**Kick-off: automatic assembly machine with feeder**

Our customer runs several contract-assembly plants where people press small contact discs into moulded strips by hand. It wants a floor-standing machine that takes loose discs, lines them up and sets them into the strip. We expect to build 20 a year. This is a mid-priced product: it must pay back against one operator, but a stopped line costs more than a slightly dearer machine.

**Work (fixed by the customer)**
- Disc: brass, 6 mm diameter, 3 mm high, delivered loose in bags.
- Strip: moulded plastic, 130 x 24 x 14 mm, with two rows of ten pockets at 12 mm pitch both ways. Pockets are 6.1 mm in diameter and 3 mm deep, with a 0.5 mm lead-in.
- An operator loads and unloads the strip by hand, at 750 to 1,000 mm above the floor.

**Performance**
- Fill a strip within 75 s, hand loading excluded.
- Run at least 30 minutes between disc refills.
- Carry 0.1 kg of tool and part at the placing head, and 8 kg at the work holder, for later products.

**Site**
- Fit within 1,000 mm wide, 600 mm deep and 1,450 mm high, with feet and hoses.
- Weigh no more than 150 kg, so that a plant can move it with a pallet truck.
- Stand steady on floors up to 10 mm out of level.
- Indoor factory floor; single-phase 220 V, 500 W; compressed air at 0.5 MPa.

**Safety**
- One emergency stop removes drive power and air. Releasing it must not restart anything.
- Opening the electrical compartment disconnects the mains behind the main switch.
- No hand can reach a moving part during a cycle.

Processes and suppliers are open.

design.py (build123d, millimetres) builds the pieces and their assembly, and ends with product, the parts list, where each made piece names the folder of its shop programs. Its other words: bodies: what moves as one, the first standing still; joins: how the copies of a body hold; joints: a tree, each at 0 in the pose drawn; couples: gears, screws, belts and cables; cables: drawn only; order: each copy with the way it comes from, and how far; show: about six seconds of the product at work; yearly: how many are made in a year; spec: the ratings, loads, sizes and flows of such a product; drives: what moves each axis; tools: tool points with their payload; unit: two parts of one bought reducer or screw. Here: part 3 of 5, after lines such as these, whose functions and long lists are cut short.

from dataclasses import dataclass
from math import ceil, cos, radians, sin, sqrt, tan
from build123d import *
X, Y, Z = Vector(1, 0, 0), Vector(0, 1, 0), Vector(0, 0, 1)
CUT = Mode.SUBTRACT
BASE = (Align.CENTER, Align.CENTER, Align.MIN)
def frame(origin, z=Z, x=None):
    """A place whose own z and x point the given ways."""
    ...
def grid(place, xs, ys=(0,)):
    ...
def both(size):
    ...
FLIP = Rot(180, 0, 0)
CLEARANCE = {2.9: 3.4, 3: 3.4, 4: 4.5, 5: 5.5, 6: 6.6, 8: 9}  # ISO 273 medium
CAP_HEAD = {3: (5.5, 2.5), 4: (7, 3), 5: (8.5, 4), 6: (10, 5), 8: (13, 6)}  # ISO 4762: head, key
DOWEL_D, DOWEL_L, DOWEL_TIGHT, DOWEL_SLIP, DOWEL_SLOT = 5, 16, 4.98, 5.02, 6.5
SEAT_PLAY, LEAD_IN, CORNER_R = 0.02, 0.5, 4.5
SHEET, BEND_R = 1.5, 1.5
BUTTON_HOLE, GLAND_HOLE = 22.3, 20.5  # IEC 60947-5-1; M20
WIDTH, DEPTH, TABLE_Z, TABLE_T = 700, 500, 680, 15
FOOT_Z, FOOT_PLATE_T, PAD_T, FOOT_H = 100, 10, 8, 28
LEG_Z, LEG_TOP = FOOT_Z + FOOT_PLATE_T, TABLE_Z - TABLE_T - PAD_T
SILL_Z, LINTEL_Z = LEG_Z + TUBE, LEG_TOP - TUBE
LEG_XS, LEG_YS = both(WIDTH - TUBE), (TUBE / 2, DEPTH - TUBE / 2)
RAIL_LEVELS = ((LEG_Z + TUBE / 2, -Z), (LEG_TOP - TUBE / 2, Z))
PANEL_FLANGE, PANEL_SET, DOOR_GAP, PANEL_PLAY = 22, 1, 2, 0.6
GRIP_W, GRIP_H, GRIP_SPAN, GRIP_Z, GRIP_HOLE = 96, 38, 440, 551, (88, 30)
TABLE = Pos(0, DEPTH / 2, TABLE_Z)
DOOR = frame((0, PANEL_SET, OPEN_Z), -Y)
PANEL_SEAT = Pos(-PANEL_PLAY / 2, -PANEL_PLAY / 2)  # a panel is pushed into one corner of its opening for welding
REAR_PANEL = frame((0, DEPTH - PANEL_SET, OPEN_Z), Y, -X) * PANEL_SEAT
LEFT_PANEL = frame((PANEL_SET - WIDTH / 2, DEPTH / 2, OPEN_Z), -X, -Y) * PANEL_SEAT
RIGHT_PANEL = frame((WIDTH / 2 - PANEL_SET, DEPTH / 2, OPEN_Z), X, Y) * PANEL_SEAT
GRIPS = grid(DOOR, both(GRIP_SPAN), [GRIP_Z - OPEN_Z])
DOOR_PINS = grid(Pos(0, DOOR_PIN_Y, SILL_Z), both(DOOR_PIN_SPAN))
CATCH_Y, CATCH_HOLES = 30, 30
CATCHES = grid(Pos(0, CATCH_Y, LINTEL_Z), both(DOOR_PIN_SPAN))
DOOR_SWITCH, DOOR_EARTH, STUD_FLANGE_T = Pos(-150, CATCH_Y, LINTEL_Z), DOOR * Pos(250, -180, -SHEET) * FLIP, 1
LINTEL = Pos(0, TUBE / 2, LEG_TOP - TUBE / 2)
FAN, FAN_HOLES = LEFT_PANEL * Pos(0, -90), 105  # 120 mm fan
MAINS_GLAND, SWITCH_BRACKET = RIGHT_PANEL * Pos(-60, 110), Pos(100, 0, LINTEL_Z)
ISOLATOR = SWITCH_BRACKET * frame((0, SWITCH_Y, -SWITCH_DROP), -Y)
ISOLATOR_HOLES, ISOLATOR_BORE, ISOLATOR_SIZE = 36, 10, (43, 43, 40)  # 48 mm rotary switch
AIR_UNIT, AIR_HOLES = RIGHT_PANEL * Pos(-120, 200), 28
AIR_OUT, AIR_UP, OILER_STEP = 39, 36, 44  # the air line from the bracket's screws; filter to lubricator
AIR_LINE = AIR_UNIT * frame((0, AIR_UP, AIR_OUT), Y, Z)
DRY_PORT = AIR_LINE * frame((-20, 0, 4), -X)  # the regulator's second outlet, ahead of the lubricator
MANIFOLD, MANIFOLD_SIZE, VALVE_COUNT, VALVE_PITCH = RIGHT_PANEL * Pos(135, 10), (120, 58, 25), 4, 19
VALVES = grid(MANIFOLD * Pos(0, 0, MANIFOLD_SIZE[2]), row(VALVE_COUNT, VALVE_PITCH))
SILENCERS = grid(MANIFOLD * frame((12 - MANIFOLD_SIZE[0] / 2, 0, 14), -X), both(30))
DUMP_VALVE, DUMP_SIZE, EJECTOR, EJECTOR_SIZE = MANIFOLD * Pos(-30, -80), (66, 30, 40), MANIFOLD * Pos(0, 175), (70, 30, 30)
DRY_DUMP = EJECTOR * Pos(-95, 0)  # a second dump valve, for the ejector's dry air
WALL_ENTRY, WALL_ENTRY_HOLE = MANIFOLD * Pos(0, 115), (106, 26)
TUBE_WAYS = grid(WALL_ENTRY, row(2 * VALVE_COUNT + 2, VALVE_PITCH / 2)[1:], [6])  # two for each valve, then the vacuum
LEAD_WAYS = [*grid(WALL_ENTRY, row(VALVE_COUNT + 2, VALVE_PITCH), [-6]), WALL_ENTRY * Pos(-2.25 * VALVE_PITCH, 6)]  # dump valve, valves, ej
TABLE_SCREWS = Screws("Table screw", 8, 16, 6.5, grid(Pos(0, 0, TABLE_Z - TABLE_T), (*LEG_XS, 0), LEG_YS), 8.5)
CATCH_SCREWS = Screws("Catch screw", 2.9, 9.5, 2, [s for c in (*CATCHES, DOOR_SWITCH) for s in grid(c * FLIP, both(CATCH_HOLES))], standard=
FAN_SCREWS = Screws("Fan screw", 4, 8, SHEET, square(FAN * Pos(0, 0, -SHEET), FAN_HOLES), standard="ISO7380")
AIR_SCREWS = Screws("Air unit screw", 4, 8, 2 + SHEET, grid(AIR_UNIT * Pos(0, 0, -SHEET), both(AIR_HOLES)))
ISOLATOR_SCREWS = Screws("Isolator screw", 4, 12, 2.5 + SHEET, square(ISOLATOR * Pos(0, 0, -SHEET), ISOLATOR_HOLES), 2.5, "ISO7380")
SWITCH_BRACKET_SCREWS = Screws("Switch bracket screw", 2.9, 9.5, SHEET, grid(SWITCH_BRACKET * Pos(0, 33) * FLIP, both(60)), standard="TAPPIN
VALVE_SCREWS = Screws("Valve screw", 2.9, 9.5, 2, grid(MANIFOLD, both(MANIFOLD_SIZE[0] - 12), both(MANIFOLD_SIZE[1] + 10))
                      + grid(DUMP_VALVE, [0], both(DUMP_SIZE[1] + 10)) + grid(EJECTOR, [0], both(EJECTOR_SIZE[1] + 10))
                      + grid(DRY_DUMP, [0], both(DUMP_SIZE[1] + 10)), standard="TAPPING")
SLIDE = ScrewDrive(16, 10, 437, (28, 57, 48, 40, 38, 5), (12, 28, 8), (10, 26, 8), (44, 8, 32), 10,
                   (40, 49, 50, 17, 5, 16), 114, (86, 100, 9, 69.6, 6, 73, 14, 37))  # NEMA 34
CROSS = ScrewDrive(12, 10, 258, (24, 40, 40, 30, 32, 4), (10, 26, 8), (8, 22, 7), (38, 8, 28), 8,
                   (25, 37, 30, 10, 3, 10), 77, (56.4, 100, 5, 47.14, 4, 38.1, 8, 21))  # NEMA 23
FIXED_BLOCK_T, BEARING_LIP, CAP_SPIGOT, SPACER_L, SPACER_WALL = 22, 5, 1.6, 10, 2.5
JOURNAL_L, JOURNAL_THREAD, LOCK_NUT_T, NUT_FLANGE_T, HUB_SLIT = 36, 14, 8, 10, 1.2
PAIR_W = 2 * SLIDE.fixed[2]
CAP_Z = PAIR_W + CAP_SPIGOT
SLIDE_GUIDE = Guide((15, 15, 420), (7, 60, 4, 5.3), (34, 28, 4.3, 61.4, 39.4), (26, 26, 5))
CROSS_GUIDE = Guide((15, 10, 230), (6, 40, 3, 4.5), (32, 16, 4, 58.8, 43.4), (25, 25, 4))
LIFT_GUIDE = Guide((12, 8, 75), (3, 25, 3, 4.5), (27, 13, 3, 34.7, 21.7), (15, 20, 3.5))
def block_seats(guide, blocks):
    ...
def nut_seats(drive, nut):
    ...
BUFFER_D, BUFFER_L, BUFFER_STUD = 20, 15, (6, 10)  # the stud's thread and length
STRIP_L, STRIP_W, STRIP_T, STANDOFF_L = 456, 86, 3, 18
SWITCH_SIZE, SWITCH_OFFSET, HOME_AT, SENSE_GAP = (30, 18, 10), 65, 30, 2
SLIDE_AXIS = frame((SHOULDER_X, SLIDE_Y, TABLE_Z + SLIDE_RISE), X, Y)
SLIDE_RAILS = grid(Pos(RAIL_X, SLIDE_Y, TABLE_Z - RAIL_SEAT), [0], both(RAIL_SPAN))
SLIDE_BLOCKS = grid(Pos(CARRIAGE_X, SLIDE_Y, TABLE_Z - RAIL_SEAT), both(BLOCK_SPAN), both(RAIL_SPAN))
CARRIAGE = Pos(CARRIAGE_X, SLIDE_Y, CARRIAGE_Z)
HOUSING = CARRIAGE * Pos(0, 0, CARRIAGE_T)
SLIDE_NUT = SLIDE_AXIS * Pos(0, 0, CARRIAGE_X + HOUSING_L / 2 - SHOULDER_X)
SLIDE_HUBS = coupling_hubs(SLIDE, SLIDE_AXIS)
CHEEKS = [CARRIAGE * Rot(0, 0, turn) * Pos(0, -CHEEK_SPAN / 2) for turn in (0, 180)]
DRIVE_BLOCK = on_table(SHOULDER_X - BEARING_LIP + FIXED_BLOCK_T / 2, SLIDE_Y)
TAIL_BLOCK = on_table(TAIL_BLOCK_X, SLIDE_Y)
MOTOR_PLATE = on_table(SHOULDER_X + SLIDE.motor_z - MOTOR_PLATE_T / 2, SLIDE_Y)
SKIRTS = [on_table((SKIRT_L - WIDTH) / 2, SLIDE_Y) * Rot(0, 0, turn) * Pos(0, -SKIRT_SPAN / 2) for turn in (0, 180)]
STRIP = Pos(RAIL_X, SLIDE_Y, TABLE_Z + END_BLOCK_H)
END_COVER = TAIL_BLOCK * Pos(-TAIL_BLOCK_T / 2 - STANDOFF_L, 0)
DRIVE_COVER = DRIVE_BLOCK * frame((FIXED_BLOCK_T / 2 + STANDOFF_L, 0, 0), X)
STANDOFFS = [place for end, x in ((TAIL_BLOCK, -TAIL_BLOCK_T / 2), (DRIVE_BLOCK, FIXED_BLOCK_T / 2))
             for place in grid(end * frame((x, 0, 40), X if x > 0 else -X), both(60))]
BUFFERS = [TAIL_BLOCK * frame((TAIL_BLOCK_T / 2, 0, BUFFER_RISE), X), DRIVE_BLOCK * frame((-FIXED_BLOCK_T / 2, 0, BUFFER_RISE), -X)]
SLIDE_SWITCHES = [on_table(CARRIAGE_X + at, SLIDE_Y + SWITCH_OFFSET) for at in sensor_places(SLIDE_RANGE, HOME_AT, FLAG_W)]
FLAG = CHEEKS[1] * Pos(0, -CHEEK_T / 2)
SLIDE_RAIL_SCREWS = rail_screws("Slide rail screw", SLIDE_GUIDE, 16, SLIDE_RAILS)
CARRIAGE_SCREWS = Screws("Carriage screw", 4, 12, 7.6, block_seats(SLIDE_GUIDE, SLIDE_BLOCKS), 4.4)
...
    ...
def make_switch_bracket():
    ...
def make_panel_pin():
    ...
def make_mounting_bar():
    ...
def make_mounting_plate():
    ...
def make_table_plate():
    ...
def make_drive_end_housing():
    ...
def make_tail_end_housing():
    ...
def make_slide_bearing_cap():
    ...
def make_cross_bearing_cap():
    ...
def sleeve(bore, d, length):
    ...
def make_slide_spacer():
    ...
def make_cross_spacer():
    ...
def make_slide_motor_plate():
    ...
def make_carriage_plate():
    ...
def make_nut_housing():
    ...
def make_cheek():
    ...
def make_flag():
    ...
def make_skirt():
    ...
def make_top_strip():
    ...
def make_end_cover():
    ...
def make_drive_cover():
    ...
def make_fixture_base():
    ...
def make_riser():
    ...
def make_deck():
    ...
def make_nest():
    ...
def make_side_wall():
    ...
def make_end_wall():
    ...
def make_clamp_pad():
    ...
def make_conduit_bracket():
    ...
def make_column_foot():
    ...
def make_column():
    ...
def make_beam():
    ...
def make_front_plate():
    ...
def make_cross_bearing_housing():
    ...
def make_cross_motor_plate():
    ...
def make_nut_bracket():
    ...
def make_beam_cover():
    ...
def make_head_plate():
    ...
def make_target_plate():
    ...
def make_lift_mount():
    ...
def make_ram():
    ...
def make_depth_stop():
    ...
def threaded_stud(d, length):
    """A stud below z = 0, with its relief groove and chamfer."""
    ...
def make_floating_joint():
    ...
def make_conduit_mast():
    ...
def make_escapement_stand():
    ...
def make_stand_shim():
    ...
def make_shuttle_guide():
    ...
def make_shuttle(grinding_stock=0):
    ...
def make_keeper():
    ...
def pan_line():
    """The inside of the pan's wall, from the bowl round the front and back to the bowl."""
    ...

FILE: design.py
def make_pan_floor():
    right, front_right, front_left, left = pan_line()
    with BuildPart() as floor:
        prism(Plane.XY, [right, (*front_right, BEND_R), (*front_left, BEND_R), left], 0, SHEET)
        disc(2 * (BOWL_R + SHEET), 0, SHEET, CUT)
        with Locations(left, right):  # blunt tips
            disc(12, 0, SHEET, CUT)
    return floor.part


# ======== Post and screen box
def make_post():
    return sleeve(POST_D - 2 * POST_WALL, POST_D, BOX_Z - TABLE_Z - 2 * FLANGE_T)


def make_post_flange():
    with BuildPart() as flange:
        ring(FLANGE_BORE / 2, FLANGE_D / 2, 0, FLANGE_T)
        clearance_holes(POST_FLANGES[0], POST_SCREWS)
    return flange.part


def make_screen_box():
    with BuildPart() as box:
        tray(BOX_W, BOX_H, BOX_D)
        with seen_from(BOX, [TOUCH_PANEL]):
            block(*map(both, PANEL_CUTOUT), (-SHEET, 0), CUT)
        round_holes(BOX, LEGENDS, BUTTON_HOLE, -SHEET, 0)
        round_holes(BOX, POST_FLANGES[1:], FLANGE_BORE, -SHEET, 0)
        clearance_holes(BOX, BOX_SCREWS, LID_SCREWS)
    return box.part


def make_box_doubler():
    with BuildPart() as plate:  # spreads the post's moment over the floor of the box
        slab(*DOUBLER_SIZE[:2], 4, 0, DOUBLER_SIZE[2])
        disc(FLANGE_BORE, 0, DOUBLER_SIZE[2], CUT)
        tapped_holes(DOUBLER, BOX_SCREWS, through=DOUBLER_SIZE[2])
    return plate.part


def make_screen_lid():
    with BuildPart() as lid:
        tray(BOX_W - 2 * SHEET, BOX_H - 2 * SHEET - LID_PLAY, LID_FLANGE)
        tapped_holes(BOX_LID, LID_SCREWS, through=SHEET)
    return lid.part


# ======== Bought parts, drawn to their catalogue sizes
def screw(screws):
    d, length = screws.d, screws.length
    with BuildPart() as part:
        if screws.standard == "TAPPING":
            revolved((0, -length), (0.3, -length), (d / 2, 2.3 - length), (d / 2, 0), (2.75, 0), (2.75, 1.4), (1.8, 2.4), (0, 2.4))
        else:
            head, key = CAP_HEAD[d]
            crown = {"ISO4762": [(head / 2, 0), (head / 2, 0.9 * d), (0.45 * head, d), (0, d)],
                     "ISO7380": [(3.8, 0), (3.8, 0.3), (3.4, 0.9), (2.6, 1.7), (1.8, 2.2), (0, 2.2)]}[screws.standard]
            revolved((0, -length), (0.4 * d, -length), (d / 2, 0.1 * d - length), (d / 2, 0), *crown)
            hexagon(key if screws.standard == "ISO4762" else 2.5, 0.45 * crown[-1][1], crown[-1][1], CUT)
    return part.part


def fitted(screws):
    part = screw(screws)
    return [place * Pos(0, 0, screws.grip) * part for place in screws.seats]


def placed(places, part):
    return [place * part for place in places]


def nut(d, flats, height):
    with BuildPart() as part:
        hexagon(flats, 0, height)
        disc(d, 0, height, CUT)
    return part.part


def round_part(*outline):
    with BuildPart() as part:
        revolved(*outline)
    return part.part


def make_dowel():
    r = DOWEL_D / 2
    return round_part((0, 0), (r - 0.5, 0), (r, 0.5), (r, DOWEL_L - 0.5), (r - 0.5, DOWEL_L), (0, DOWEL_L))


def make_clinch_nut():
    return round_part((2, -0.9), (CLINCH_HOLE / 2, -0.9), (CLINCH_HOLE / 2, 0), (3.95, 0), (3.95, 2), (2, 2))


def make_standoff():
    with BuildPart() as standoff:
        hexagon(7, 0, STANDOFF_L)
        disc(4, -6, 0)
        disc(4, STANDOFF_L - 9, STANDOFF_L, CUT)
    return standoff.part


def make_foot_stud():
    with BuildPart() as stud:
        revolved((0, -17), (4.6, -17), (4.6, -7), (6, -7), (6, 99), (5, 100), (0, 100))
        hexagon(17, -7, 0)
        with Locations((0, 0, -17)):
            Sphere(8)
    return stud.part


def make_foot_base():
    with BuildPart() as base:
        revolved((0, -FOOT_H), (40, -FOOT_H), (40, -24), (38, -22), (13.6, -16.4), (11.5, -13.2), (0, -13.2))
        with Locations((0, 0, -17)):
            Sphere(8.1, mode=CUT)
    return base.part

def make_grip():
    w, h = GRIP_HOLE
    with BuildPart() as grip:
        slab(GRIP_W, GRIP_H, 5, 0, 2.5)
        chamfer(grip.edges().group_by(Axis.Z)[-1], 1)
        slab(w - 0.2, h - 0.2, 2, -16, 0)
        prism(Plane.YZ, mirrored([(h / 2 - 0.1, -6), (h / 2 + 0.5, -SHEET)]), *both(20))  # barbs
        slab(w - 3, h - 3, 2, -14.5, 2.5, CUT)
        block(both(w - 2), (h / 2 - 9, h / 2 - 1), (0.5, 2.5))  # finger lip
        with GridLocations(w - 16, 0, 2, 1):  # rivet heads
            disc(5, -14.5, -13.5)
    return grip.part


def make_magnetic_catch():
    with BuildPart() as catch:
        block(both(CATCH_HOLES + 10), both(12), (-2, 0))
        block(both(20), both(12), (-18, 0))
        block(both(20), (PANEL_SET + SHEET + 1 - CATCH_Y, 0), (-18, -7))
        add(make_catch_magnet(), mode=CUT)
        clearance_holes(CATCHES[0], CATCH_SCREWS)
    return catch.part


def make_catch_magnet():
    with BuildPart() as magnet:
        block(both(16), (PANEL_SET + SHEET - CATCH_Y, -14), (-16, -9))
    return magnet.part


def make_door_switch():
    with BuildPart() as switch:
        block(both(CATCH_HOLES + 10), both(12), (-2, 0))
        block(both(20), (-6, 40), (-24, 0))
        with Locations(frame((0, 0, -14), Y)):
            disc(6.1, -6, 10, CUT)
        clearance_holes(DOOR_SWITCH, CATCH_SCREWS)
    return switch.part


def make_door_plunger():
    with BuildPart() as plunger:
        with Locations(frame((0, 0, -14), Y)):
            disc(6, PANEL_SET + SHEET - CATCH_Y, 8)
    return plunger.part


def make_earth_stud():
    return round_part((0, 0), (3.25, 0), (3.25, STUD_FLANGE_T), (2, STUD_FLANGE_T), (2, 2), (2.5, 2), (2.5, 11.5), (2, 12), (0, 12))


def rail_section(guide, length, play=0, mode=Mode.ADD):
    w, h = guide.rail[0] / 2 + play, guide.rail[1]
    waist = w - h / 8
    half = [(w, -play), (w, 0.45 * h), (waist, 0.58 * h), (waist, 0.68 * h), (w, 0.8 * h), (w, h + play)]
    prism(Plane.YZ, mirrored(half), *both(length), mode)


def profile_rail(guide):
    count, pitch, d, sunk = guide.holes
    with BuildPart() as rail:
        rail_section(guide, guide.rail[2])
        with Locations((0, 0, guide.rail[1])), GridLocations(pitch, 0, count, 1):
            CounterBoreHole(d / 2 + 0.25, CAP_HEAD[d][0] / 2 + 0.25, sunk)
    return rail.part


def rail_block(guide):
    w, top, under, length, steel = guide.block
    with BuildPart() as runner:
        block(both(steel), both(w), (under, top))
        block(both(length), both(w - 1), (under, top - 0.8))  # end caps with wipers
        rail_section(guide, length, 0.05, CUT)
        with Locations(*block_seats(guide, [Pos()])):
            disc(guide.holes[2], -guide.taps[2], 0, CUT)
    return runner.part


def circlip_sizes(drive):
    """DIN 471: groove diameter, thickness, and where the clip lies on the screw."""
    bore, _, width = drive.floating
    return bore - 0.4, bore / 10, -drive.thread - width - bore / 10


def ball_screw(drive):
    r, tail, journal, stub = drive.d / 2, drive.floating[0] / 2, drive.fixed[0] / 2, drive.stub / 2
    groove_d, clip_t, clip_z = circlip_sizes(drive)
    end = drive.coupling[1] + drive.coupling[3]
    track = [(r - depth, z + step) for z in range(drive.lead - drive.thread, -drive.lead, drive.lead)
             for depth, step in ((0, -1.8), (1.4, 0), (0, 1.8))]  # the ball track is drawn as rings
    return round_part((0, clip_z - 2), (tail - 0.5, clip_z - 2), (tail, clip_z - 1.5), (tail, clip_z - 0.1), (groove_d / 2, clip_z - 0.1),
                      (groove_d / 2, clip_z + clip_t), (tail, clip_z + clip_t), (tail, -drive.thread), (r, -drive.thread), *track, (r, 0),
                      (journal, 0), (journal, JOURNAL_L), (stub, JOURNAL_L), (stub, end - 0.5), (stub - 0.5, end), (0, end))


def ball_nut(drive):
    body, length, flange, flats, _, d = drive.nut
    with BuildPart() as part:
        disc(flange, 0, NUT_FLANGE_T)
        block(both(flange), both(flats), (0, NUT_FLANGE_T), Mode.INTERSECT)
        disc(body, NUT_FLANGE_T - length, 0)
        disc(drive.d + 0.05, -length, NUT_FLANGE_T, CUT)
        with Locations(*nut_seats(drive, Pos())):
            disc(CLEARANCE[d], 0, NUT_FLANGE_T, CUT)
    return part.part


def inner_ring(bore, outside, width):
    return sleeve(bore, bore + 0.32 * (outside - bore), width)


def outer_ring(bore, outside, width):
    inside, r = bore / 2 + 0.16 * (outside - bore) + 0.05, outside / 2
    return round_part((inside, 0.3), (r - 2.6, 0.3), (r - 2.6, 0), (r, 0), (r, width), (r - 2.6, width), (r - 2.6, width - 0.3), (inside, width - 0.3))


def circlip(drive):
    groove_d, thickness, _ = circlip_sizes(drive)
    with BuildPart() as clip:
        ring(groove_d / 2, groove_d / 2 + 1.7, 0, thickness, start=15, arc=330)
    return clip.part


def lock_nut(drive):
    with BuildPart() as part:
        prism(Plane.XY, octagon(drive.fixed[0] + 6, 2.5), 0, LOCK_NUT_T)
        disc(drive.fixed[0], 0, LOCK_NUT_T, CUT)
    return part.part


def coupling_hub(drive, bore, place, screws):
    d, _, length, hub, *_ = drive.coupling
    with BuildPart() as part:
        ring(bore / 2, d / 2, 0, hub)
        for turn in THIRDS:  # claws
            ring(0.28 * d, d / 2, hub, length - hub - 1.5, start=turn + 38, arc=44)
        block((0, d), both(HUB_SLIT), (0, hub), CUT)
        clearance_holes(place, screws)
        tapped_holes(place, screws, through=d)
    return part.part


def coupling_spider(drive):
    d, _, length, hub, *_ = drive.coupling
    with BuildPart() as spider:
        ring(0.2 * d, d / 2 - 0.2, hub, length - hub)
        for turn in THIRDS:
            ring(0.28 * d, d, hub, length - hub - 1.5, start=turn + 38, arc=44, mode=CUT)
            ring(0.28 * d, d, hub + 1.5, length - hub, start=turn - 22, arc=44, mode=CUT)
    return spider.part


def motor_case(drive):
    side, length, flange, pitch, d, pilot, shaft, _ = drive.motor
    notch = pitch / 2 - CAP_HEAD[d][0] / 2 - 1
    with BuildPart() as case:
        slab(side, side, 4, -length, 0)
        for x in both(2):  # flutes at the corners for the screws, with ribs beside them
            for y in both(2):
                slab(side / 2, side / 2, d, -length, -flange, CUT, at=(x * (notch + side / 4), y * (notch + side / 4)))
                block(both(side), sorted((y * (notch - 5), y * (notch - 3))), (-length, -flange), CUT)
        block(both(side - 2), both(2 * notch), (-length, -flange))
        with BuildSketch(Plane.XY.offset(-flange - 4), Plane.XY.offset(-0.8 * length)):  # seams of the end bells
            Rectangle(side, side)
            Rectangle(side - 1, side - 1, mode=CUT)
        extrude(amount=0.6, mode=CUT)
        disc(pilot, 0, 1.6)
        disc(shaft + 0.1, -length / 2, 1.6, CUT)
        with GridLocations(pitch, pitch, 2, 2):
            disc(CLEARANCE[d], -flange, 0, CUT)
    return case.part


def motor_shaft(drive):
    _, length, *_, d, out = drive.motor
    return round_part((0, 0.1 - length / 2), (d / 2, 0.1 - length / 2), (d / 2, out - 0.5), (d / 2 - 0.5, out), (0, out))


def make_support_unit():
    with BuildPart() as unit:
        prism(Plane.XY, octagon(SUPPORT_SIDE, 1.5), 0, SUPPORT_T)
        disc(SUPPORT_PILOT, -5, 0)
        seat(Pos(), Pos(0, 0, -5) * FLIP, CROSS.floating[1], SUPPORT_T + 2.5)
        disc(CROSS.floating[1] - 4, 0, SUPPORT_T, CUT)
        clearance_holes(SUPPORT, SUPPORT_SCREWS)
    return unit.part


def make_slide_buffer():
    d, length = BUFFER_STUD
    return round_part((0, -length), (d / 2, -length), (d / 2, 0), (BUFFER_D / 2, 0), (BUFFER_D / 2, BUFFER_L), (0, BUFFER_L))


def make_cross_buffer():
    return sleeve(4, SLOT_W, BEAM_T)


def make_proximity_switch():
    with BuildPart() as switch:  # its origin lies under the sensing face
        slab(*SWITCH_SIZE[:2], 1.5, 0, SWITCH_SIZE[2], at=(6, 0))
        clearance_holes(SLIDE_SWITCHES[0], SLIDE_SWITCH_SCREWS)
    return switch.part


def cylinder_body(stroke):
    length = CYLINDER_DEAD + stroke
    with BuildPart() as body:
        prism(Plane.XY, octagon(CYLINDER_SIDE, 4), -length, 0)
        disc(ROD_D + 0.1, 8 - length, 0, CUT)
        disc(14, -length, 1 - length, CUT)  # end cap
        with GridLocations(CYLINDER_HOLES, CYLINDER_HOLES, 2, 2):
            disc(3.3, -length, 0, CUT)
            disc(4, -10, 0, CUT)
            disc(6, -length, 4 - length, CUT)
        with GridLocations(CYLINDER_SIDE, 0, 2, 1):  # grooves for the reed switches
            block(both(8), both(4), (-length, 0), CUT)
        with Locations(*ports(Pos(), stroke, (X, X))):
            disc(5, -5, 0, CUT)
    return body.part


def cylinder_rod(stroke):
    with BuildPart() as rod:
        disc(ROD_D, 8 - ROD_OUT - CYLINDER_DEAD - stroke, 0)
        disc(4, -10, 0, CUT)
    return rod.part


def make_reed_switch():
    with BuildPart() as switch:
        block(both(4), both(4), (-20, 0))
        with Locations(frame((2, 0, -5), X)):
            disc(2.5, 0, 0.6)  # lamp
    return switch.part


def make_flow_control():
    with BuildPart() as valve:
        revolved((0, -4), (2.5, -4), (2.5, 0), (4, 0), (4, 3), (5, 3), (5, 15), (1.5, 15), (1.5, 22), (3.2, 22), (3.2, 26), (0, 26))
        hexagon(7, 15, 18)
        with Locations(frame((0, 0, SOCKET_RISE), X)):
            disc(9, 0, SOCKET_REACH - 2)
            disc(7.5, 0, SOCKET_REACH)
            disc(4.1, 8, SOCKET_REACH, CUT)
    return valve.part


def make_push_in_fitting():
    with BuildPart() as fitting:
        revolved((1.2, -4), (2.5, -4), (2.5, 0), (4, 0), (4, 12), (3.2, 12), (3.2, 14), (2.05, 14), (2.05, 3), (1.2, 3))
    return fitting.part


def make_nozzle_holder():
    with BuildPart() as holder:
        threaded_stud(6, NOZZLE_STUD)
        hexagon(8, 0, 5)
        disc(7.5, 5, HOLDER_L)
        disc(NOZZLE_BORE, -NOZZLE_STUD, 0, CUT)
        disc(STEM_D + 0.05, 0, HOLDER_L, CUT)
    return holder.part


def make_nozzle_stem():
    bore, r, collar, neck = NOZZLE_BORE / 2, STEM_D / 2, HOLDER_L + NOZZLE_STROKE, NOZZLE_L + NOZZLE_PRESS - CUP_H
    return round_part((bore, NOZZLE_STROKE + 0.5), (r, NOZZLE_STROKE + 0.5), (r, collar), (r + 1, collar), (r + 1, neck), (1.6, neck),
                      (1.6, neck + 2), (bore, neck + 2))


def make_suction_cup():
    r = CUP_D / 2
    return round_part((1.6, 0), (r, 0), (r, 2.5), (1.9, 3.5), (r, CUP_H), (r - 0.3, CUP_H), (NOZZLE_BORE / 2, 3.8), (NOZZLE_BORE / 2, 2), (1.6, 2))


def make_vacuum_filter():
    return round_part((2, 0), (4, 0), (4, 5), (5.5, 5), (5.5, FILTER_L - 5), (4, FILTER_L - 5), (4, FILTER_L), (2, FILTER_L))


def fibre_sensor(thread):
    with BuildPart() as sensor:
        disc(4, -thread, 12)
        hexagon(7, 0, 2.4)
    return sensor.part


def make_junction_box():
    w, d, h = JUNCTION_SIZE
    with BuildPart() as box:
        slab(w, d, 3, 0, h)
        chamfer(box.edges().group_by(Axis.Z)[-1], 2)
        block((0, w / 2 + 10), both(d), (0, JUNCTION_SCREWS.grip))
        clearance_holes(JUNCTION, JUNCTION_SCREWS)
    return box.part


def make_junction_lamp():
    return round_part((0, 0), (6, 0), (6, 3), (4, 6), (0, 7))


def make_conduit_gland():
    with BuildPart() as gland:
        revolved((7.5, -21), (10, -21), (10, 0), (12, 0), (12, 12), (13, 12), (13, GLAND_L - 4), (11, GLAND_L), (7.5, GLAND_L))
        hexagon(25, 0, 7)
        disc(15, 0, 7, CUT)
        disc(CONDUIT_D + 0.6, 12, GLAND_L, CUT)
    return gland.part


def make_mains_gland():
    with BuildPart() as gland:
        revolved((0, -8), (8, -8), (8, 0), (9, 0), (9, 19), (6.5, 23), (0, 23))
        hexagon(19, 0, 5.5)
        disc(7.5, -8, 23, CUT)
    return gland.part


def grommet(bore, hole, wall):
    r = hole / 2
    return round_part((bore / 2, -wall - 2), (r - 0.5, -wall - 2), (r + 0.8, -wall), (r, -wall), (r, 0), (r + 2, 0), (r + 2, 2), (bore / 2, 2))


def entry_ways(name):
    """A place in the grommet for each of its leads."""
    place, leads = ENTRIES[name]
    return [place * Rot(0, 0, 360 * k / len(leads)) * Pos(ENTRY_CIRCLE / 2 if len(leads) > 1 else 0, 0) for k in range(len(leads))]


def sealing_grommet(name):
    place, leads = ENTRIES[name]
    with BuildPart() as seal:
        add(grommet(0, CABLE_HOLE_D, TABLE_T))
        for way, d in zip(entry_ways(name), leads):
            round_holes(place, [way], d, -TABLE_T - 2, 2)
    return seal.part


def make_wall_entry():
    w, h = WALL_ENTRY_HOLE
    with BuildPart() as entry:
        block(both(w), both(h), (-SHEET, 0))
        for z in (0, -SHEET - 2):
            slab(w + 6, h + 6, 3, z, z + 2)
        round_holes(WALL_ENTRY, TUBE_WAYS + LEAD_WAYS, 4, -SHEET - 2, 2)
    return entry.part


def make_gland_plug():
    r = CONDUIT_D / 2 + 0.3
    return round_part((0, 14), (r - 1, 14), (r, 15), (r, GLAND_L), (0, GLAND_L))


def wiring_duct(name):
    with BuildPart() as duct:
        Box(duct_length(name), DUCT_W, DUCT_H, align=BASE)
        block(both(duct_length(name)), both(DUCT_W - 2 * DUCT_WALL), (DUCT_WALL, DUCT_H), CUT)
        with GridLocations(DUCT_PITCH, 0, DUCT_SLOTS[name], 1):
            block(both(DUCT_SLOT), both(DUCT_W), (10, DUCT_H), CUT)
        clearance_holes(DUCTS[name], DUCT_SCREWS)
    return duct.part


def duct_lid(name):
    with BuildPart() as lid:
        block(both(duct_length(name)), both(DUCT_W), (DUCT_H, DUCT_H + 1.5))
        with GridLocations(0, DUCT_W - 3 * DUCT_WALL, 1, 2):
            block(both(duct_length(name)), both(DUCT_WALL), (DUCT_H - 5, DUCT_H))
    return lid.part


def make_earth_lug():
    with BuildPart() as lug:
        disc(10, 0, LUG_T)
        block((0, LUG_L), both(4), (0, LUG_T))
        with Locations(frame((0, 0, 2.2), X)):
            disc(4.2, LUG_L / 2, LUG_L)
        disc(5.3, 0, LUG_T, CUT)
    return lug.part


def make_linear_vibrator():
    length, width, height = VIBRATOR_SIZE
    with BuildPart() as unit:
        block(both(length), both(width), (0, VIBRATOR_SCREWS.grip))
        prism(Plane.XZ, [(-54, 0), (34, 0), (42, 32), (-46, 32)], *both(width - 8))  # counterweight
        prism(Plane.XZ, [(-36, height - 20), (52, height - 20), (57, height), (-31, height)], *both(width - 8))  # top bar
        block((-40, 0), both(width - 8), (height - 12, height))
        for x in (-56, 34):  # leaf springs
            prism(Plane.XZ, [(x + 3, 12), (x + 5, 12), (x + 21.5, 78), (x + 19.5, 78)], *both(width - 14))
        block((-22, 26), both(width - 10), (32, height - 21))  # coil
        tapped_holes(VIBRATOR, CARRIER_SCREWS)
        clearance_holes(VIBRATOR, VIBRATOR_SCREWS)
    return unit.part


def make_feeder_foot():
    return round_part((0, FOOT_STUD), (3, FOOT_STUD), (3, 0), (10, 0), (10, -FEEDER_FOOT), (3, -FEEDER_FOOT),
                      (3, FOOT_TAP - FEEDER_FOOT), (0, FOOT_TAP - FEEDER_FOOT))


def make_feeder_magnet():
    with BuildPart() as magnet:
        slab(MAGNET_HOLES[0] + 12, MAGNET_HOLES[1] + 10, 5, 0, MAGNET_SCREWS.grip)
        block(both(ARMATURE_SIZE[0]), both(26), (0, MAGNET_H))  # E core
        with GridLocations(30, 0, 2, 1):
            block(both(10), both(26), (14, MAGNET_H), CUT)
        slab(40, 44, 8, 14, MAGNET_H - 4)  # coil
        clearance_holes(MAGNET, MAGNET_SCREWS)
    return magnet.part


def make_armature():
    with BuildPart() as armature:
        Box(*ARMATURE_SIZE, align=BASE)
        disc(CLEARANCE[BOWL_BOLT.d], 0, ARMATURE_SIZE[2], CUT)
        clearance_holes(ARMATURE, ARMATURE_SCREWS)
    return armature.part


def make_touch_panel():
    with BuildPart() as panel:
        slab(*PANEL_SIZE, 6, 0, 6)
        chamfer(panel.edges().group_by(Axis.Z)[-1], 2)
        slab(PANEL_CUTOUT[0] - 0.4, PANEL_CUTOUT[1] - 0.4, 2, -28, 0)
        block(*map(both, DISPLAY_SIZE), (4, 6), CUT)
        block(*[both(size + 6) for size in DISPLAY_SIZE], (3, 4.8), CUT)
        with seen_from(TOUCH_PANEL, PANEL_CLIPS):
            block((-3, 0), both(10), (-20, -10), CUT)
    return panel.part


def make_display():
    with BuildPart() as display:
        block(*[both(size + 6) for size in DISPLAY_SIZE], (3, 4.5))
    return display.part


def make_panel_clip():
    with BuildPart() as clip:  # hooked to the touch panel's side, its screw bears on the back of the sheet
        block((-3, 9), both(10), (-20, -10))
        tapped_holes(PANEL_CLIPS[0], CLIP_SCREWS, through=10)
    return clip.part


def make_operator_collar():
    return round_part((0, -16), (11, -16), (11, 0), (14.7, 0), (14.7, 7), (13, 9), (11.3, 9), (11.3, 1), (0, 1))


def make_contact_block():
    with BuildPart() as contacts:  # with the ring nut that draws the collar onto the panel
        disc(28, -8, 0)
        block(both(30), both(34), (-22, -8))
        with GridLocations(20, 0, 2, 1):
            block(both(9.8), both(36), (-44, -22))
        disc(22, -16, 0, CUT)
    return contacts.part


def make_legend_plate():
    with BuildPart() as legend:
        disc(LEGEND_W, 0, LEGEND_T)
        block(both(LEGEND_W), (0, LEGEND_H), (0, LEGEND_T))
        disc(BUTTON_HOLE, 0, LEGEND_T, CUT)
    return legend.part


def make_isolator_plate():
    with BuildPart() as plate:
        slab(48, 48, 4, 0, 5)
        disc(6.1, 0, 5, CUT)
        block((14, 23), (5, 8.5), (5, 22))  # hasp: in the off position a padlock goes through it and the handle
        with Locations(frame((18, 6.75, 16), Y)):
            disc(4.5, -2, 2, CUT)
        clearance_holes(ISOLATOR, ISOLATOR_SCREWS)
    return plate.part


def make_isolator_body():
    w, h, depth = ISOLATOR_SIZE
    with BuildPart() as body:
        slab(w, h, 2, -depth - SHEET, -SHEET)
        disc(6.1, -12, 0, CUT)
        tapped_holes(ISOLATOR, ISOLATOR_SCREWS)
    return body.part


def make_isolator_handle():
    with BuildPart() as handle:
        disc(6, -11, 5)
        disc(29, 5, 9)
        slab(9, 45, 3, 9, 25)
        with Locations(frame((0, 18, 16), X)):
            disc(4.5, -5, 5, CUT)
    return handle.part


def make_mushroom():
    return round_part((0, 6), (11.2, 6), (11.2, 20), (20, 22), (20, 29), (17, 33), (9, 35.5), (0, 36))


def make_selector_knob():
    with BuildPart() as knob:
        disc(22.4, 1, 11)
        slab(8, 24, 3.5, 11, 25)
    return knob.part


def make_button_station():
    w, d, h = STATION_SIZE
    with BuildPart() as station:
        slab(w, d, 5, 0, h)
        fillet(station.edges().group_by(Axis.Z)[-1], 3)
        block(both(w), both(d), (h - 26, h - 25), CUT)  # seam of the lid
        slab(w - 1.5, d - 1.5, 5, h - 26, h - 25)
        block(both(24), (-d / 2, 2 - d / 2), (24, 28), CUT)  # blind slot under the gland
        tapped_holes(STATION, STATION_SCREWS)
    return station.part


def make_button_bezel():
    return round_part((11.3, 0), (14.7, 0), (14.7, 8), (13, 10), (11.3, 10))


def make_push_button():
    return round_part((0, 4), (11.2, 4), (11.2, 10.5), (10, 11.5), (0, 11.5))


def make_station_gland():
    return round_part((3, 0), (8, 0), (8, 9), (5, 13), (3, 13))


def make_fan():
    with BuildPart() as fan:
        slab(120, 120, 6, -25, 0)
        disc(115, -25, 0, CUT)
        disc(42, -25, -2)
        with PolarLocations(0, 4):  # struts
            block((0, 59), both(4), (-25, -22))
        with PolarLocations(38, 7), Locations(Pos(0, 0, -12) * Rot(35, 0, 0)):
            Box(36, 24, 1.5)
        with GridLocations(FAN_HOLES, FAN_HOLES, 2, 2):
            disc(4, -25, 0, CUT)
    return fan.part


def make_air_unit():
    """Filter-regulator and lubricator: z up, x away from the wall, the air flows toward +y."""
    with BuildPart() as unit:
        for y in (0, OILER_STEP):
            slab(40, OILER_STEP, 5, -18, 16, at=(0, y))
        revolved((0, 16), (15, 16), (15, 28), (14, 54), (12, 56), (0, 56))  # regulator's knob
        block((-AIR_OUT, 2 - AIR_OUT), both(AIR_HOLES + 12), (-AIR_UP - 8, -4))  # wall bracket
        block((-AIR_OUT, 0), both(AIR_HOLES + 12), (-6, -4))
        with Locations(frame((0, 0, 2), X)):  # gauge
            disc(12, 0, 28)
            disc(42, 28, 50)
            disc(38, 48, 50, CUT)
        with seen_from(AIR_LINE, [DRY_PORT]):  # elbow for the dry air
            disc(10, 0, 14)
        with seen_from(AIR_LINE, [DRY_PORT * frame((0, 0, 9), X)]):
            disc(9, 0, 16)
        clearance_holes(AIR_LINE, AIR_SCREWS)
    return unit.part


def make_air_cup():
    return round_part((0, 0), (17, 0), (17, -78), (13, -92), (5, -96), (5, -110), (0, -110))


def make_slide_valve():
    return round_part((0, 0), (8, 0), (8, 10), (14, 10), (15, 13), (15, 37), (14, 40), (8, 40), (8, 46), (0, 46))


def make_inlet_elbow():
    with BuildPart() as elbow:
        hexagon(17, 0, 8)
        disc(15, 8, 30)
        with Locations(frame((0, 0, 22), X)):
            disc(14, 0, 30)
            disc(8.1, 14, 30, CUT)
    return elbow.part


def rail_module(name):
    """A device that snaps onto the top-hat rail, with a row of screw terminals above and below."""
    _, w, h, depth, ways = MODULES[name]
    shoulder = 0.7 * depth
    with BuildPart() as module:
        prism(Plane.YZ, mirrored([(h / 2, -4), (h / 2, shoulder), (h / 2 - 16, shoulder), (h / 2 - 16, depth)]), *both(w))
        prism(Plane.YZ, mirrored([(DIN_W / 2 + 0.5, -4), (DIN_W / 2 - 0.5, -1), (DIN_W / 2, -1), (DIN_W / 2, 0)]), *both(w), CUT)
        with GridLocations(w / ways, h - 16, ways, 2):
            disc(4.5, shoulder - 3, shoulder, CUT)
        if "breaker" in name:
            block(both(w - 6), both(8), (depth, depth + 9))
    return module.part


def make_top_hat_rail():
    with BuildPart() as rail:
        prism(Plane.YZ, mirrored([(13.5, 0), (13.5, DIN_H - 1), (DIN_W / 2, DIN_H - 1), (DIN_W / 2, DIN_H), (12.5, DIN_H), (12.5, 1)]), *both(DIN_L))
        clearance_holes(DIN_RAIL, DIN_SCREWS)
    return rail.part


def flanged_unit(place, w, h, depth, screws=GEAR_SCREWS):
    """A cased device with two mounting lugs, cooling slots and a terminal strip."""
    with BuildPart() as unit:
        block(both(w), both(h + 20), (0, screws.grip))
        slab(w, h, 2, 0, depth - 8)
        block(both(12), both(0.8 * h), (0, depth))
        with GridLocations(w, 8, 2, int(h / 12)):
            block(both(3), both(3), (8, depth - 12), CUT)
        clearance_holes(place, screws)
    return unit.part


def plate_units(name):
    return placed(unit_places(name), flanged_unit(unit_places(name)[0], *UNITS[name][1:]))


def rail_modules(name):
    return placed(module_places(name), rail_module(name))


def make_manifold():
    w, h, depth = MANIFOLD_SIZE
    with BuildPart() as manifold:
        block(both(w), both(h + 20), (0, VALVE_SCREWS.grip))
        block(both(w - 24), both(h), (0, depth))
        clearance_holes(MANIFOLD, VALVE_SCREWS)
    return manifold.part


def make_valve():
    with BuildPart() as valve:
        block(both(18), (-35, 42), (0, 27))
        block(both(17), (42, 70), (2, 40))  # coil and plug
        with GridLocations(0, VALVE_PITCH, 1, 2):
            disc(11, 27, 42)
            disc(4.1, 30, 42, CUT)
    return valve.part


def make_silencer():
    return round_part((0, 0), (7, 0), (7, 6), (6, 6), (4.5, 24), (0, 24))


def make_workpiece():
    with BuildPart() as strip:
        Box(WORK_L, WORK_W, WORK_H, align=BASE)
        with GridLocations(POCKET_PITCH, POCKET_PITCH, POCKETS, 2):
            disc(POCKET_D, WORK_H - PART_H, WORK_H, CUT)
            with Locations((0, 0, WORK_H - LEAD_IN)):
                Cone(POCKET_D / 2, POCKET_D / 2 + LEAD_IN, LEAD_IN, align=BASE, mode=CUT)
    return strip.part


def along(axis, z):
    return axis * Pos(0, 0, z)


def bearing_pair(axis):
    return [axis, along(axis, PAIR_W / 2)]


def tail_bearing(axis, drive):
    return along(axis, -drive.thread - drive.floating[2])


SHORT_CYLINDERS = [*CLAMPS, GATE_CYLINDER]
CLAMP_PORTS = [port for clamp, ways in zip(CLAMPS, ((X, X), (X, X), (-Z, -Z))) for port in ports(clamp, SHORT_STROKE, ways)]
GATE_PORTS, LIFT_PORTS = ports(GATE_CYLINDER, SHORT_STROKE, (-Z, -Z)), ports(LIFT_CYLINDER, LIFT_STROKE, (Z, Z))
REEDS = [*[place for clamp in CLAMPS for place in reed_places(clamp, SHORT_STROKE, CLAMP_TRAVEL)],
         *reed_places(GATE_CYLINDER, SHORT_STROKE, SHORT_STROKE), *reed_places(LIFT_CYLINDER, LIFT_STROKE, LIFT_TRAVEL)]
GLANDS = [*TABLE_GLANDS, FIXTURE_GLAND, HEAD_GLAND]
GLAND_NUTS = [along(gland, -wall) * FLIP for gland, wall in zip(GLANDS, (TABLE_T, TABLE_T, TABLE_T, BRACKET_T, MAST_T))]
AIR_INLET = AIR_LINE * frame((0, -OILER_STEP / 2, 0), -Y)
INLET_ELBOW = along(AIR_INLET, 46) * Rot(0, 0, -40)
STATION_GLAND = STATION * frame((0, -STATION_SIZE[1] / 2, 42), -Y)
NOZZLE = RAM * FLIP

if __name__ == "__main__":
    assembly = Compound(children=[
        *placed(grid(Pos(0, 0, (LEG_Z + LEG_TOP) / 2), LEG_XS, LEG_YS), make_upright()),  # Upright
        *placed([frame((0, y, z), up) for y in LEG_YS[::-1] for z, up in RAIL_LEVELS][:3], make_long_tube()),  # Long tube
        LINTEL * make_lintel(),  # Lintel-1
        *placed([frame((x, DEPTH / 2, z), up, Y) for x in LEG_XS for z, up in RAIL_LEVELS], make_short_tube()),  # Short tube
        *placed(grid(Pos(0, 0, FOOT_Z), LEG_XS, LEG_YS), make_foot_plate()),  # Foot plate
        *placed(grid(Pos(0, 0, LEG_TOP), (*LEG_XS, 0), LEG_YS), make_table_pad()),  # Table pad
        Pos(0, DEPTH / 2, SILL_Z - PANEL_SET) * PANEL_SEAT * make_floor_panel(),  # Floor panel-1
        REAR_PANEL * make_rear_panel(),  # Rear panel-1
        LEFT_PANEL * make_left_panel(),  # Left panel-1
        RIGHT_PANEL * make_right_panel(),  # Right panel-1
        DOOR * make_front_panel(),  # Front panel-1
        *placed(GRIPS, make_grip()),  # Recessed grip
        *placed(DOOR_PINS, make_panel_pin()),  # Panel pin
        *placed(CATCHES, make_magnetic_catch()),  # Magnetic catch
        *placed(CATCHES, make_catch_magnet()),  # Catch magnet
        DOOR_SWITCH * make_door_switch(),  # Door switch-1
        DOOR_SWITCH * make_door_plunger(),  # Door switch plunger-1
        *fitted(CATCH_SCREWS),  # Catch screw
        *placed(grid(Pos(0, 0, FOOT_H), LEG_XS, LEG_YS), make_foot_stud()),  # Levelling foot stud
        *placed(grid(Pos(0, 0, FOOT_H), LEG_XS, LEG_YS), make_foot_base()),  # Levelling foot base
        *placed(grid(Pos(0, 0, FOOT_Z - 10.8), LEG_XS, LEG_YS), nut(12, 18, 10.8)),  # Foot nut
        TABLE * make_table_plate(),  # Table plate-1
        *fitted(TABLE_SCREWS),  # Table screw
        *placed([place for _, place in DOWELS], make_dowel()),  # Dowel
        *placed(GLANDS, make_conduit_gland()),  # Conduit gland
        *placed(GLAND_NUTS, nut(20, 24, 5)),  # Conduit gland nut
        TABLE_GLANDS[2] * make_gland_plug(),  # Gland plug-1

        *placed(BARS, make_mounting_bar()),  # Mounting bar
        PLATE * make_mounting_plate(),  # Mounting plate-1
        *fitted(PLATE_SCREWS),  # Mounting plate screw
        DIN_RAIL * make_top_hat_rail(),  # Top-hat rail-1
        *fitted(DIN_SCREWS),  # Top-hat screw
        *rail_modules("Earth leakage breaker"),  # Earth leakage breaker
        *rail_modules("Circuit breaker"),  # Circuit breaker
        *rail_modules("Contactor"),  # Contactor
        *rail_modules("Safety relay"),  # Safety relay
        *rail_modules("PLC"),  # PLC
        *rail_modules("Terminal row"),  # Terminal row
        *plate_units("Motor supply"),  # Motor supply
        *plate_units("Control supply"),  # Control supply
        *plate_units("Slide driver"),  # Slide driver
        *plate_units("Cross driver"),  # Cross driver
        *plate_units("Feeder controller"),  # Feeder controller
        MANIFOLD * make_manifold(),  # Valve manifold-1
        *placed(VALVES, make_valve()),  # Solenoid valve
        *placed(SILENCERS, make_silencer()),  # Silencer
        *placed([DUMP_VALVE, DRY_DUMP], flanged_unit(DUMP_VALVE, *DUMP_SIZE, VALVE_SCREWS)),  # Dump valve
        EJECTOR * flanged_unit(EJECTOR, *EJECTOR_SIZE, VALVE_SCREWS),  # Vacuum ejector-1
        *fitted(VALVE_SCREWS),  # Valve screw
        *fitted(GEAR_SCREWS),  # Switchgear screw

        DUCTS["Upper duct"] * wiring_duct("Upper duct"),  # Upper duct-1
        DUCTS["Upper duct"] * duct_lid("Upper duct"),  # Upper duct lid-1
        DUCTS["Lower duct"] * wiring_duct("Lower duct"),  # Lower duct-1
        DUCTS["Lower duct"] * duct_lid("Lower duct"),  # Lower duct lid-1
        DUCTS["Side duct"] * wiring_duct("Side duct"),  # Side duct-1
        DUCTS["Side duct"] * duct_lid("Side duct"),  # Side duct lid-1
        *fitted(DUCT_SCREWS),  # Duct screw
        *placed(EARTH_POINTS, sleeve(5.3, 10, LOCK_WASHER_T)),  # Earth lock washer
        *placed([along(point, LOCK_WASHER_T) for point in EARTH_POINTS], make_earth_lug()),  # Earth lug
        *fitted(CABINET_EARTH),  # Cabinet earth screw
        *fitted(FEEDER_EARTH),  # Feeder earth screw
        DOOR_EARTH * make_earth_stud(),  # Earth stud-1
        along(EARTH_POINTS[2], LOCK_WASHER_T + LUG_T) * nut(5, 8, 4.7),  # Earth nut-1
        along(FAN, -SHEET) * make_fan(),  # Fan-1
        *fitted(FAN_SCREWS),  # Fan screw
        SWITCH_BRACKET * make_switch_bracket(),  # Switch bracket-1
        *fitted(SWITCH_BRACKET_SCREWS),  # Switch bracket screw
        ISOLATOR * make_isolator_plate(),  # Isolator collar-1
        ISOLATOR * make_isolator_body(),  # Isolator contacts-1
        ISOLATOR * Rot(0, 0, -90) * make_isolator_handle(),  # Isolator knob-1
        *fitted(ISOLATOR_SCREWS),  # Isolator screw
        MAINS_GLAND * make_mains_gland(),  # Mains gland-1
        along(MAINS_GLAND, -SHEET) * FLIP * nut(16, 22, 5),  # Mains gland nut-1
        WALL_ENTRY * make_wall_entry(),  # Wall grommet-1
        ENTRIES["Motor grommet"][0] * sealing_grommet("Motor grommet"),  # Motor grommet-1
        ENTRIES["Station grommet"][0] * sealing_grommet("Station grommet"),  # Station grommet-1
        ENTRIES["Beam grommet"][0] * sealing_grommet("Beam grommet"),  # Beam grommet-1
        ENTRIES["Escapement grommet"][0] * sealing_grommet("Escapement grommet"),  # Escapement grommet-1
        ENTRIES["Feeder grommet"][0] * sealing_grommet("Feeder grommet"),  # Feeder grommet-1
        *placed(LEAD_HOLES, grommet(3, LEAD_HOLE_D, TABLE_T)),  # Lead grommet
        AIR_LINE * make_air_unit(),  # Air unit-1
        *placed(grid(along(AIR_LINE, -18), [0], (0, OILER_STEP)), make_air_cup()),  # Air unit cup
        along(AIR_LINE, 16) * sleeve(30, 38, 8),  # Regulator ring-1
        AIR_LINE * Pos(0, OILER_STEP, 16) * round_part((0, 0), (9, 0), (8, 30), (5, 36), (0, 36)),  # Lubricator dome-1
        AIR_LINE * frame((48, 0, 2), X) * sleeve(3, 38, 1),  # Gauge dial-1
        AIR_INLET * make_slide_valve(),  # Shut-off sleeve-1
        INLET_ELBOW * make_inlet_elbow(),  # Inlet elbow-1
        *fitted(AIR_SCREWS),  # Air unit screw
        *placed(CLINCH_NUTS, make_clinch_nut()),  # Clinch nut

        *placed(SLIDE_RAILS, profile_rail(SLIDE_GUIDE)),  # Slide rail
        *fitted(SLIDE_RAIL_SCREWS),  # Slide rail screw
        *placed(SLIDE_BLOCKS, rail_block(SLIDE_GUIDE)),  # Slide block
        CARRIAGE * make_carriage_plate(),  # Carriage plate-1
        *fitted(CARRIAGE_SCREWS),  # Carriage screw
        HOUSING * make_nut_housing(),  # Nut housing-1
        *fitted(HOUSING_SCREWS),  # Nut housing screw
        *placed(CHEEKS, make_cheek()),  # Cheek
        *fitted(CHEEK_SCREWS),  # Cheek screw
        FLAG * make_flag(),  # Flag-1
        *fitted(FLAG_SCREWS),  # Flag screw
        SLIDE_AXIS * ball_screw(SLIDE),  # Slide ball screw-1
        SLIDE_NUT * ball_nut(SLIDE),  # Slide ball nut-1
        *fitted(SLIDE_NUT_SCREWS),  # Slide nut screw
        DRIVE_BLOCK * make_drive_end_housing(),  # Drive end housing-1
        TAIL_BLOCK * make_tail_end_housing(),  # Tail end housing-1
        *fitted(END_BLOCK_SCREWS),  # End block screw
        *placed(BUFFERS, make_slide_buffer()),  # Slide buffer
        *placed(bearing_pair(SLIDE_AXIS), inner_ring(*SLIDE.fixed)),  # Slide fixed bearing inner
        *placed(bearing_pair(SLIDE_AXIS), outer_ring(*SLIDE.fixed)),  # Slide fixed bearing outer
        tail_bearing(SLIDE_AXIS, SLIDE) * inner_ring(*SLIDE.floating),  # Slide tail bearing inner-1
        tail_bearing(SLIDE_AXIS, SLIDE) * outer_ring(*SLIDE.floating),  # Slide tail bearing outer-1
        along(SLIDE_AXIS, circlip_sizes(SLIDE)[2]) * circlip(SLIDE),  # Slide circlip-1
        along(SLIDE_AXIS, CAP_Z) * make_slide_bearing_cap(),  # Slide bearing cap-1
        *fitted(SLIDE_CAP_SCREWS),  # Slide cap screw
        along(SLIDE_AXIS, PAIR_W) * make_slide_spacer(),  # Slide spacer-1
        along(SLIDE_AXIS, PAIR_W + SPACER_L) * lock_nut(SLIDE),  # Slide lock nut-1
        SLIDE_HUBS[0] * coupling_hub(SLIDE, SLIDE.stub, SLIDE_HUBS[0], SLIDE_HUB_SCREWS),  # Slide coupling hub-1
        SLIDE_HUBS[0] * coupling_spider(SLIDE),  # Slide coupling spider-1
        SLIDE_HUBS[1] * coupling_hub(SLIDE, SLIDE.motor[6], SLIDE_HUBS[1], SLIDE_HUB_SCREWS),  # Slide coupling drive hub-1
        *fitted(SLIDE_HUB_SCREWS),  # Slide hub screw
        MOTOR_PLATE * make_slide_motor_plate(),  # Slide motor plate-1
        *fitted(MOTOR_PLATE_SCREWS),  # Motor plate screw
        along(SLIDE_AXIS, SLIDE.motor_z) * FLIP * motor_case(SLIDE),  # Slide motor-1
        along(SLIDE_AXIS, SLIDE.motor_z) * FLIP * motor_shaft(SLIDE),  # Slide motor shaft-1
        *fitted(SLIDE_MOTOR_SCREWS),  # Slide motor screw
        *placed(SLIDE_SWITCHES + CROSS_SWITCHES, make_proximity_switch()),  # Proximity sensor
        *fitted(SLIDE_SWITCH_SCREWS),  # Slide sensor screw
        *placed(SKIRTS, make_skirt()),  # Skirt
        *fitted(SKIRT_SCREWS),  # Skirt screw
        STRIP * make_top_strip(),  # Top strip-1
        *fitted(STRIP_SCREWS),  # Top strip screw
        *placed(STANDOFFS, make_standoff()),  # Standoff
        END_COVER * make_end_cover(),  # End cover-1
        DRIVE_COVER * make_drive_cover(),  # Drive cover-1
        *fitted(END_COVER_SCREWS),  # End cover screw

        FIXTURE * make_fixture_base(),  # Fixture base-1
        *fitted(FIXTURE_SCREWS),  # Fixture screw
        *placed(RISERS, make_riser()),  # Riser
        *fitted(RISER_SCREWS),  # Riser screw
        DECK * make_deck(),  # Deck-1
        NEST * make_nest(),  # Nest-1
        *fitted(NEST_SCREWS),  # Nest screw
        SIDE_WALL * make_side_wall(),  # Side wall-1
        *fitted(WALL_SCREWS),  # Side wall screw
        END_WALL * make_end_wall(),  # End wall-1
        *fitted(END_WALL_SCREWS),  # End wall screw
        *placed(SHORT_CYLINDERS, cylinder_body(SHORT_STROKE)),  # Short cylinder
        *placed([*CLAMP_RODS, GATE_ROD], cylinder_rod(SHORT_STROKE)),  # Short cylinder rod
        *fitted(CLAMP_SCREWS),  # Clamp mounting screw
        *placed(CLAMP_RODS, sleeve(4.3, ROD_D, SLEEVE_L)),  # Rod sleeve
        *placed(JAWS, make_clamp_pad()),  # Clamp pad
        *fitted(JAW_SCREWS),  # Rod screw
        *placed(CLAMP_PORTS + GATE_PORTS + LIFT_PORTS, make_flow_control()),  # Flow control
        *placed(REEDS, make_reed_switch()),  # Reed sensor
        JUNCTION * make_junction_box(),  # Junction box-1
        along(JUNCTION, JUNCTION_SIZE[2]) * make_junction_lamp(),  # Junction lamp-1
        *fitted(JUNCTION_SCREWS),  # Junction screw
        CONDUIT_BRACKET * make_conduit_bracket(),  # Conduit bracket-1
        *fitted(BRACKET_SCREWS),  # Conduit bracket screw
        along(NEST, NEST_T) * make_workpiece(),  # Workpiece-1

        COLUMN_FOOT_AT * make_column_foot(),  # Column foot-1
        *fitted(COLUMN_FOOT_SCREWS),  # Column foot screw
        COLUMN * make_column(),  # Column-1
        *fitted(COLUMN_SCREWS),  # Column screw
        BEAM * make_beam(),  # Beam-1
        *fitted(BEAM_SCREWS),  # Beam screw
        *placed([along(end, -BEAM_T) for end in SLOT_ENDS], make_cross_buffer()),  # Cross buffer
        CROSS_RAIL * profile_rail(CROSS_GUIDE),  # Cross rail-1
        *fitted(CROSS_RAIL_SCREWS),  # Cross rail screw
        CROSS_BLOCK * rail_block(CROSS_GUIDE),  # Cross block-1
        FRONT_PLATE * make_front_plate(),  # Front plate-1
        *fitted(FRONT_PLATE_SCREWS),  # Front plate screw
        SUPPORT * make_support_unit(),  # Support flange-1
        *fitted(SUPPORT_SCREWS),  # Support screw
        CROSS_BEARING_BLOCK * make_cross_bearing_housing(),  # Cross bearing housing-1
        *fitted(BEARING_BLOCK_SCREWS),  # Bearing housing screw
        CROSS_AXIS * ball_screw(CROSS),  # Cross ball screw-1
        CROSS_NUT * ball_nut(CROSS),  # Cross ball nut-1
        NUT_BRACKET * make_nut_bracket(),  # Nut bracket-1
        *fitted(CROSS_NUT_SCREWS),  # Cross nut screw
        *placed(bearing_pair(CROSS_AXIS), inner_ring(*CROSS.fixed)),  # Cross fixed bearing inner
        *placed(bearing_pair(CROSS_AXIS), outer_ring(*CROSS.fixed)),  # Cross fixed bearing outer
        tail_bearing(CROSS_AXIS, CROSS) * inner_ring(*CROSS.floating),  # Cross tail bearing inner-1
        tail_bearing(CROSS_AXIS, CROSS) * outer_ring(*CROSS.floating),  # Cross tail bearing outer-1
        along(CROSS_AXIS, circlip_sizes(CROSS)[2]) * circlip(CROSS),  # Cross circlip-1
        along(CROSS_AXIS, CAP_Z) * make_cross_bearing_cap(),  # Cross bearing cap-1
        *fitted(CROSS_CAP_SCREWS),  # Cross cap screw
        along(CROSS_AXIS, PAIR_W) * make_cross_spacer(),  # Cross spacer-1
        along(CROSS_AXIS, PAIR_W + SPACER_L) * lock_nut(CROSS),  # Cross lock nut-1
        CROSS_HUBS[0] * coupling_hub(CROSS, CROSS.stub, CROSS_HUBS[0], CROSS_HUB_SCREWS),  # Cross coupling hub-1
        CROSS_HUBS[0] * coupling_spider(CROSS),  # Cross coupling spider-1
        CROSS_HUBS[1] * coupling_hub(CROSS, CROSS.motor[6], CROSS_HUBS[1], CROSS_HUB_SCREWS),  # Cross coupling drive hub-1
        *fitted(CROSS_HUB_SCREWS),  # Cross hub screw
        CROSS_MOTOR_PLATE * make_cross_motor_plate(),  # Cross motor plate-1
        *fitted(CROSS_PLATE_SCREWS),  # Rear plate screw
        along(CROSS_AXIS, CROSS.motor_z) * FLIP * motor_case(CROSS),  # Cross motor-1
        along(CROSS_AXIS, CROSS.motor_z) * FLIP * motor_shaft(CROSS),  # Cross motor shaft-1
        *fitted(CROSS_MOTOR_SCREWS),  # Cross motor screw
        *fitted(CROSS_SWITCH_SCREWS),  # Cross sensor screw
        BEAM_COVER * make_beam_cover(),  # Beam cover-1
        *fitted(BEAM_COVER_SCREWS),  # Beam cover screw

        HEAD_PLATE * make_head_plate(),  # Head plate-1
        *fitted(HEAD_PLATE_SCREWS),  # Head plate screw
        *fitted(TONGUE_SCREWS),  # Tongue screw
        TARGET * make_target_plate(),  # Target plate-1
        *fitted(TARGET_SCREWS),  # Target screw
        LIFT_RAIL * profile_rail(LIFT_GUIDE),  # Lift rail-1
        *fitted(LIFT_RAIL_SCREWS),  # Lift rail screw
        LIFT_BLOCK * rail_block(LIFT_GUIDE),  # Lift block-1
        MOUNT * make_lift_mount(),  # Lift mount-1
        *fitted(MOUNT_SCREWS),  # Mount screw
        LIFT_CYLINDER * cylinder_body(LIFT_STROKE),  # Lift cylinder-1
        LIFT_ROD * cylinder_rod(LIFT_STROKE),  # Lift cylinder rod-1
        *fitted(LIFT_SCREWS),  # Lift mounting screw
        *placed([LIFT_ROD, GATE_ROD], make_floating_joint()),  # Floating joint
        RAM * make_ram(),  # Ram-1
        *fitted(RAM_SCREWS),  # Ram screw
        NOZZLE * make_nozzle_holder(),  # Nozzle holder-1
        NOZZLE * make_nozzle_stem(),  # Nozzle stem-1
        along(NOZZLE, NOZZLE_L + NOZZLE_PRESS - CUP_H) * make_suction_cup(),  # Suction cup-1
        VACUUM_PORT * make_push_in_fitting(),  # Vacuum fitting-1
        FILTER * make_vacuum_filter(),  # Vacuum filter-1
        STOP * make_depth_stop(),  # Depth stop-1
        *fitted(STOP_SCREWS),  # Depth stop screw
        *fitted(DEPTH_SCREW),  # Depth screw
        STOP_NUT * nut(4, 7, 3.2),  # Depth lock nut-1
        MAST * make_conduit_mast(),  # Conduit mast-1
        *fitted(MAST_SCREWS),  # Mast screw

        STAND_SHIM * make_stand_shim(),  # Stand shim-1
        STAND * make_escapement_stand(),  # Escapement stand-1
        *fitted(STAND_SCREWS),  # Stand screw
        WAY * make_shuttle_guide(),  # Shuttle guide-1
        *fitted(WAY_SCREWS),  # Shuttle guide screw
        WAY * make_shuttle(),  # Shuttle-1
        KEEPER * make_keeper(),  # Keeper-1
        *fitted(KEEPER_SCREWS),  # Keeper screw
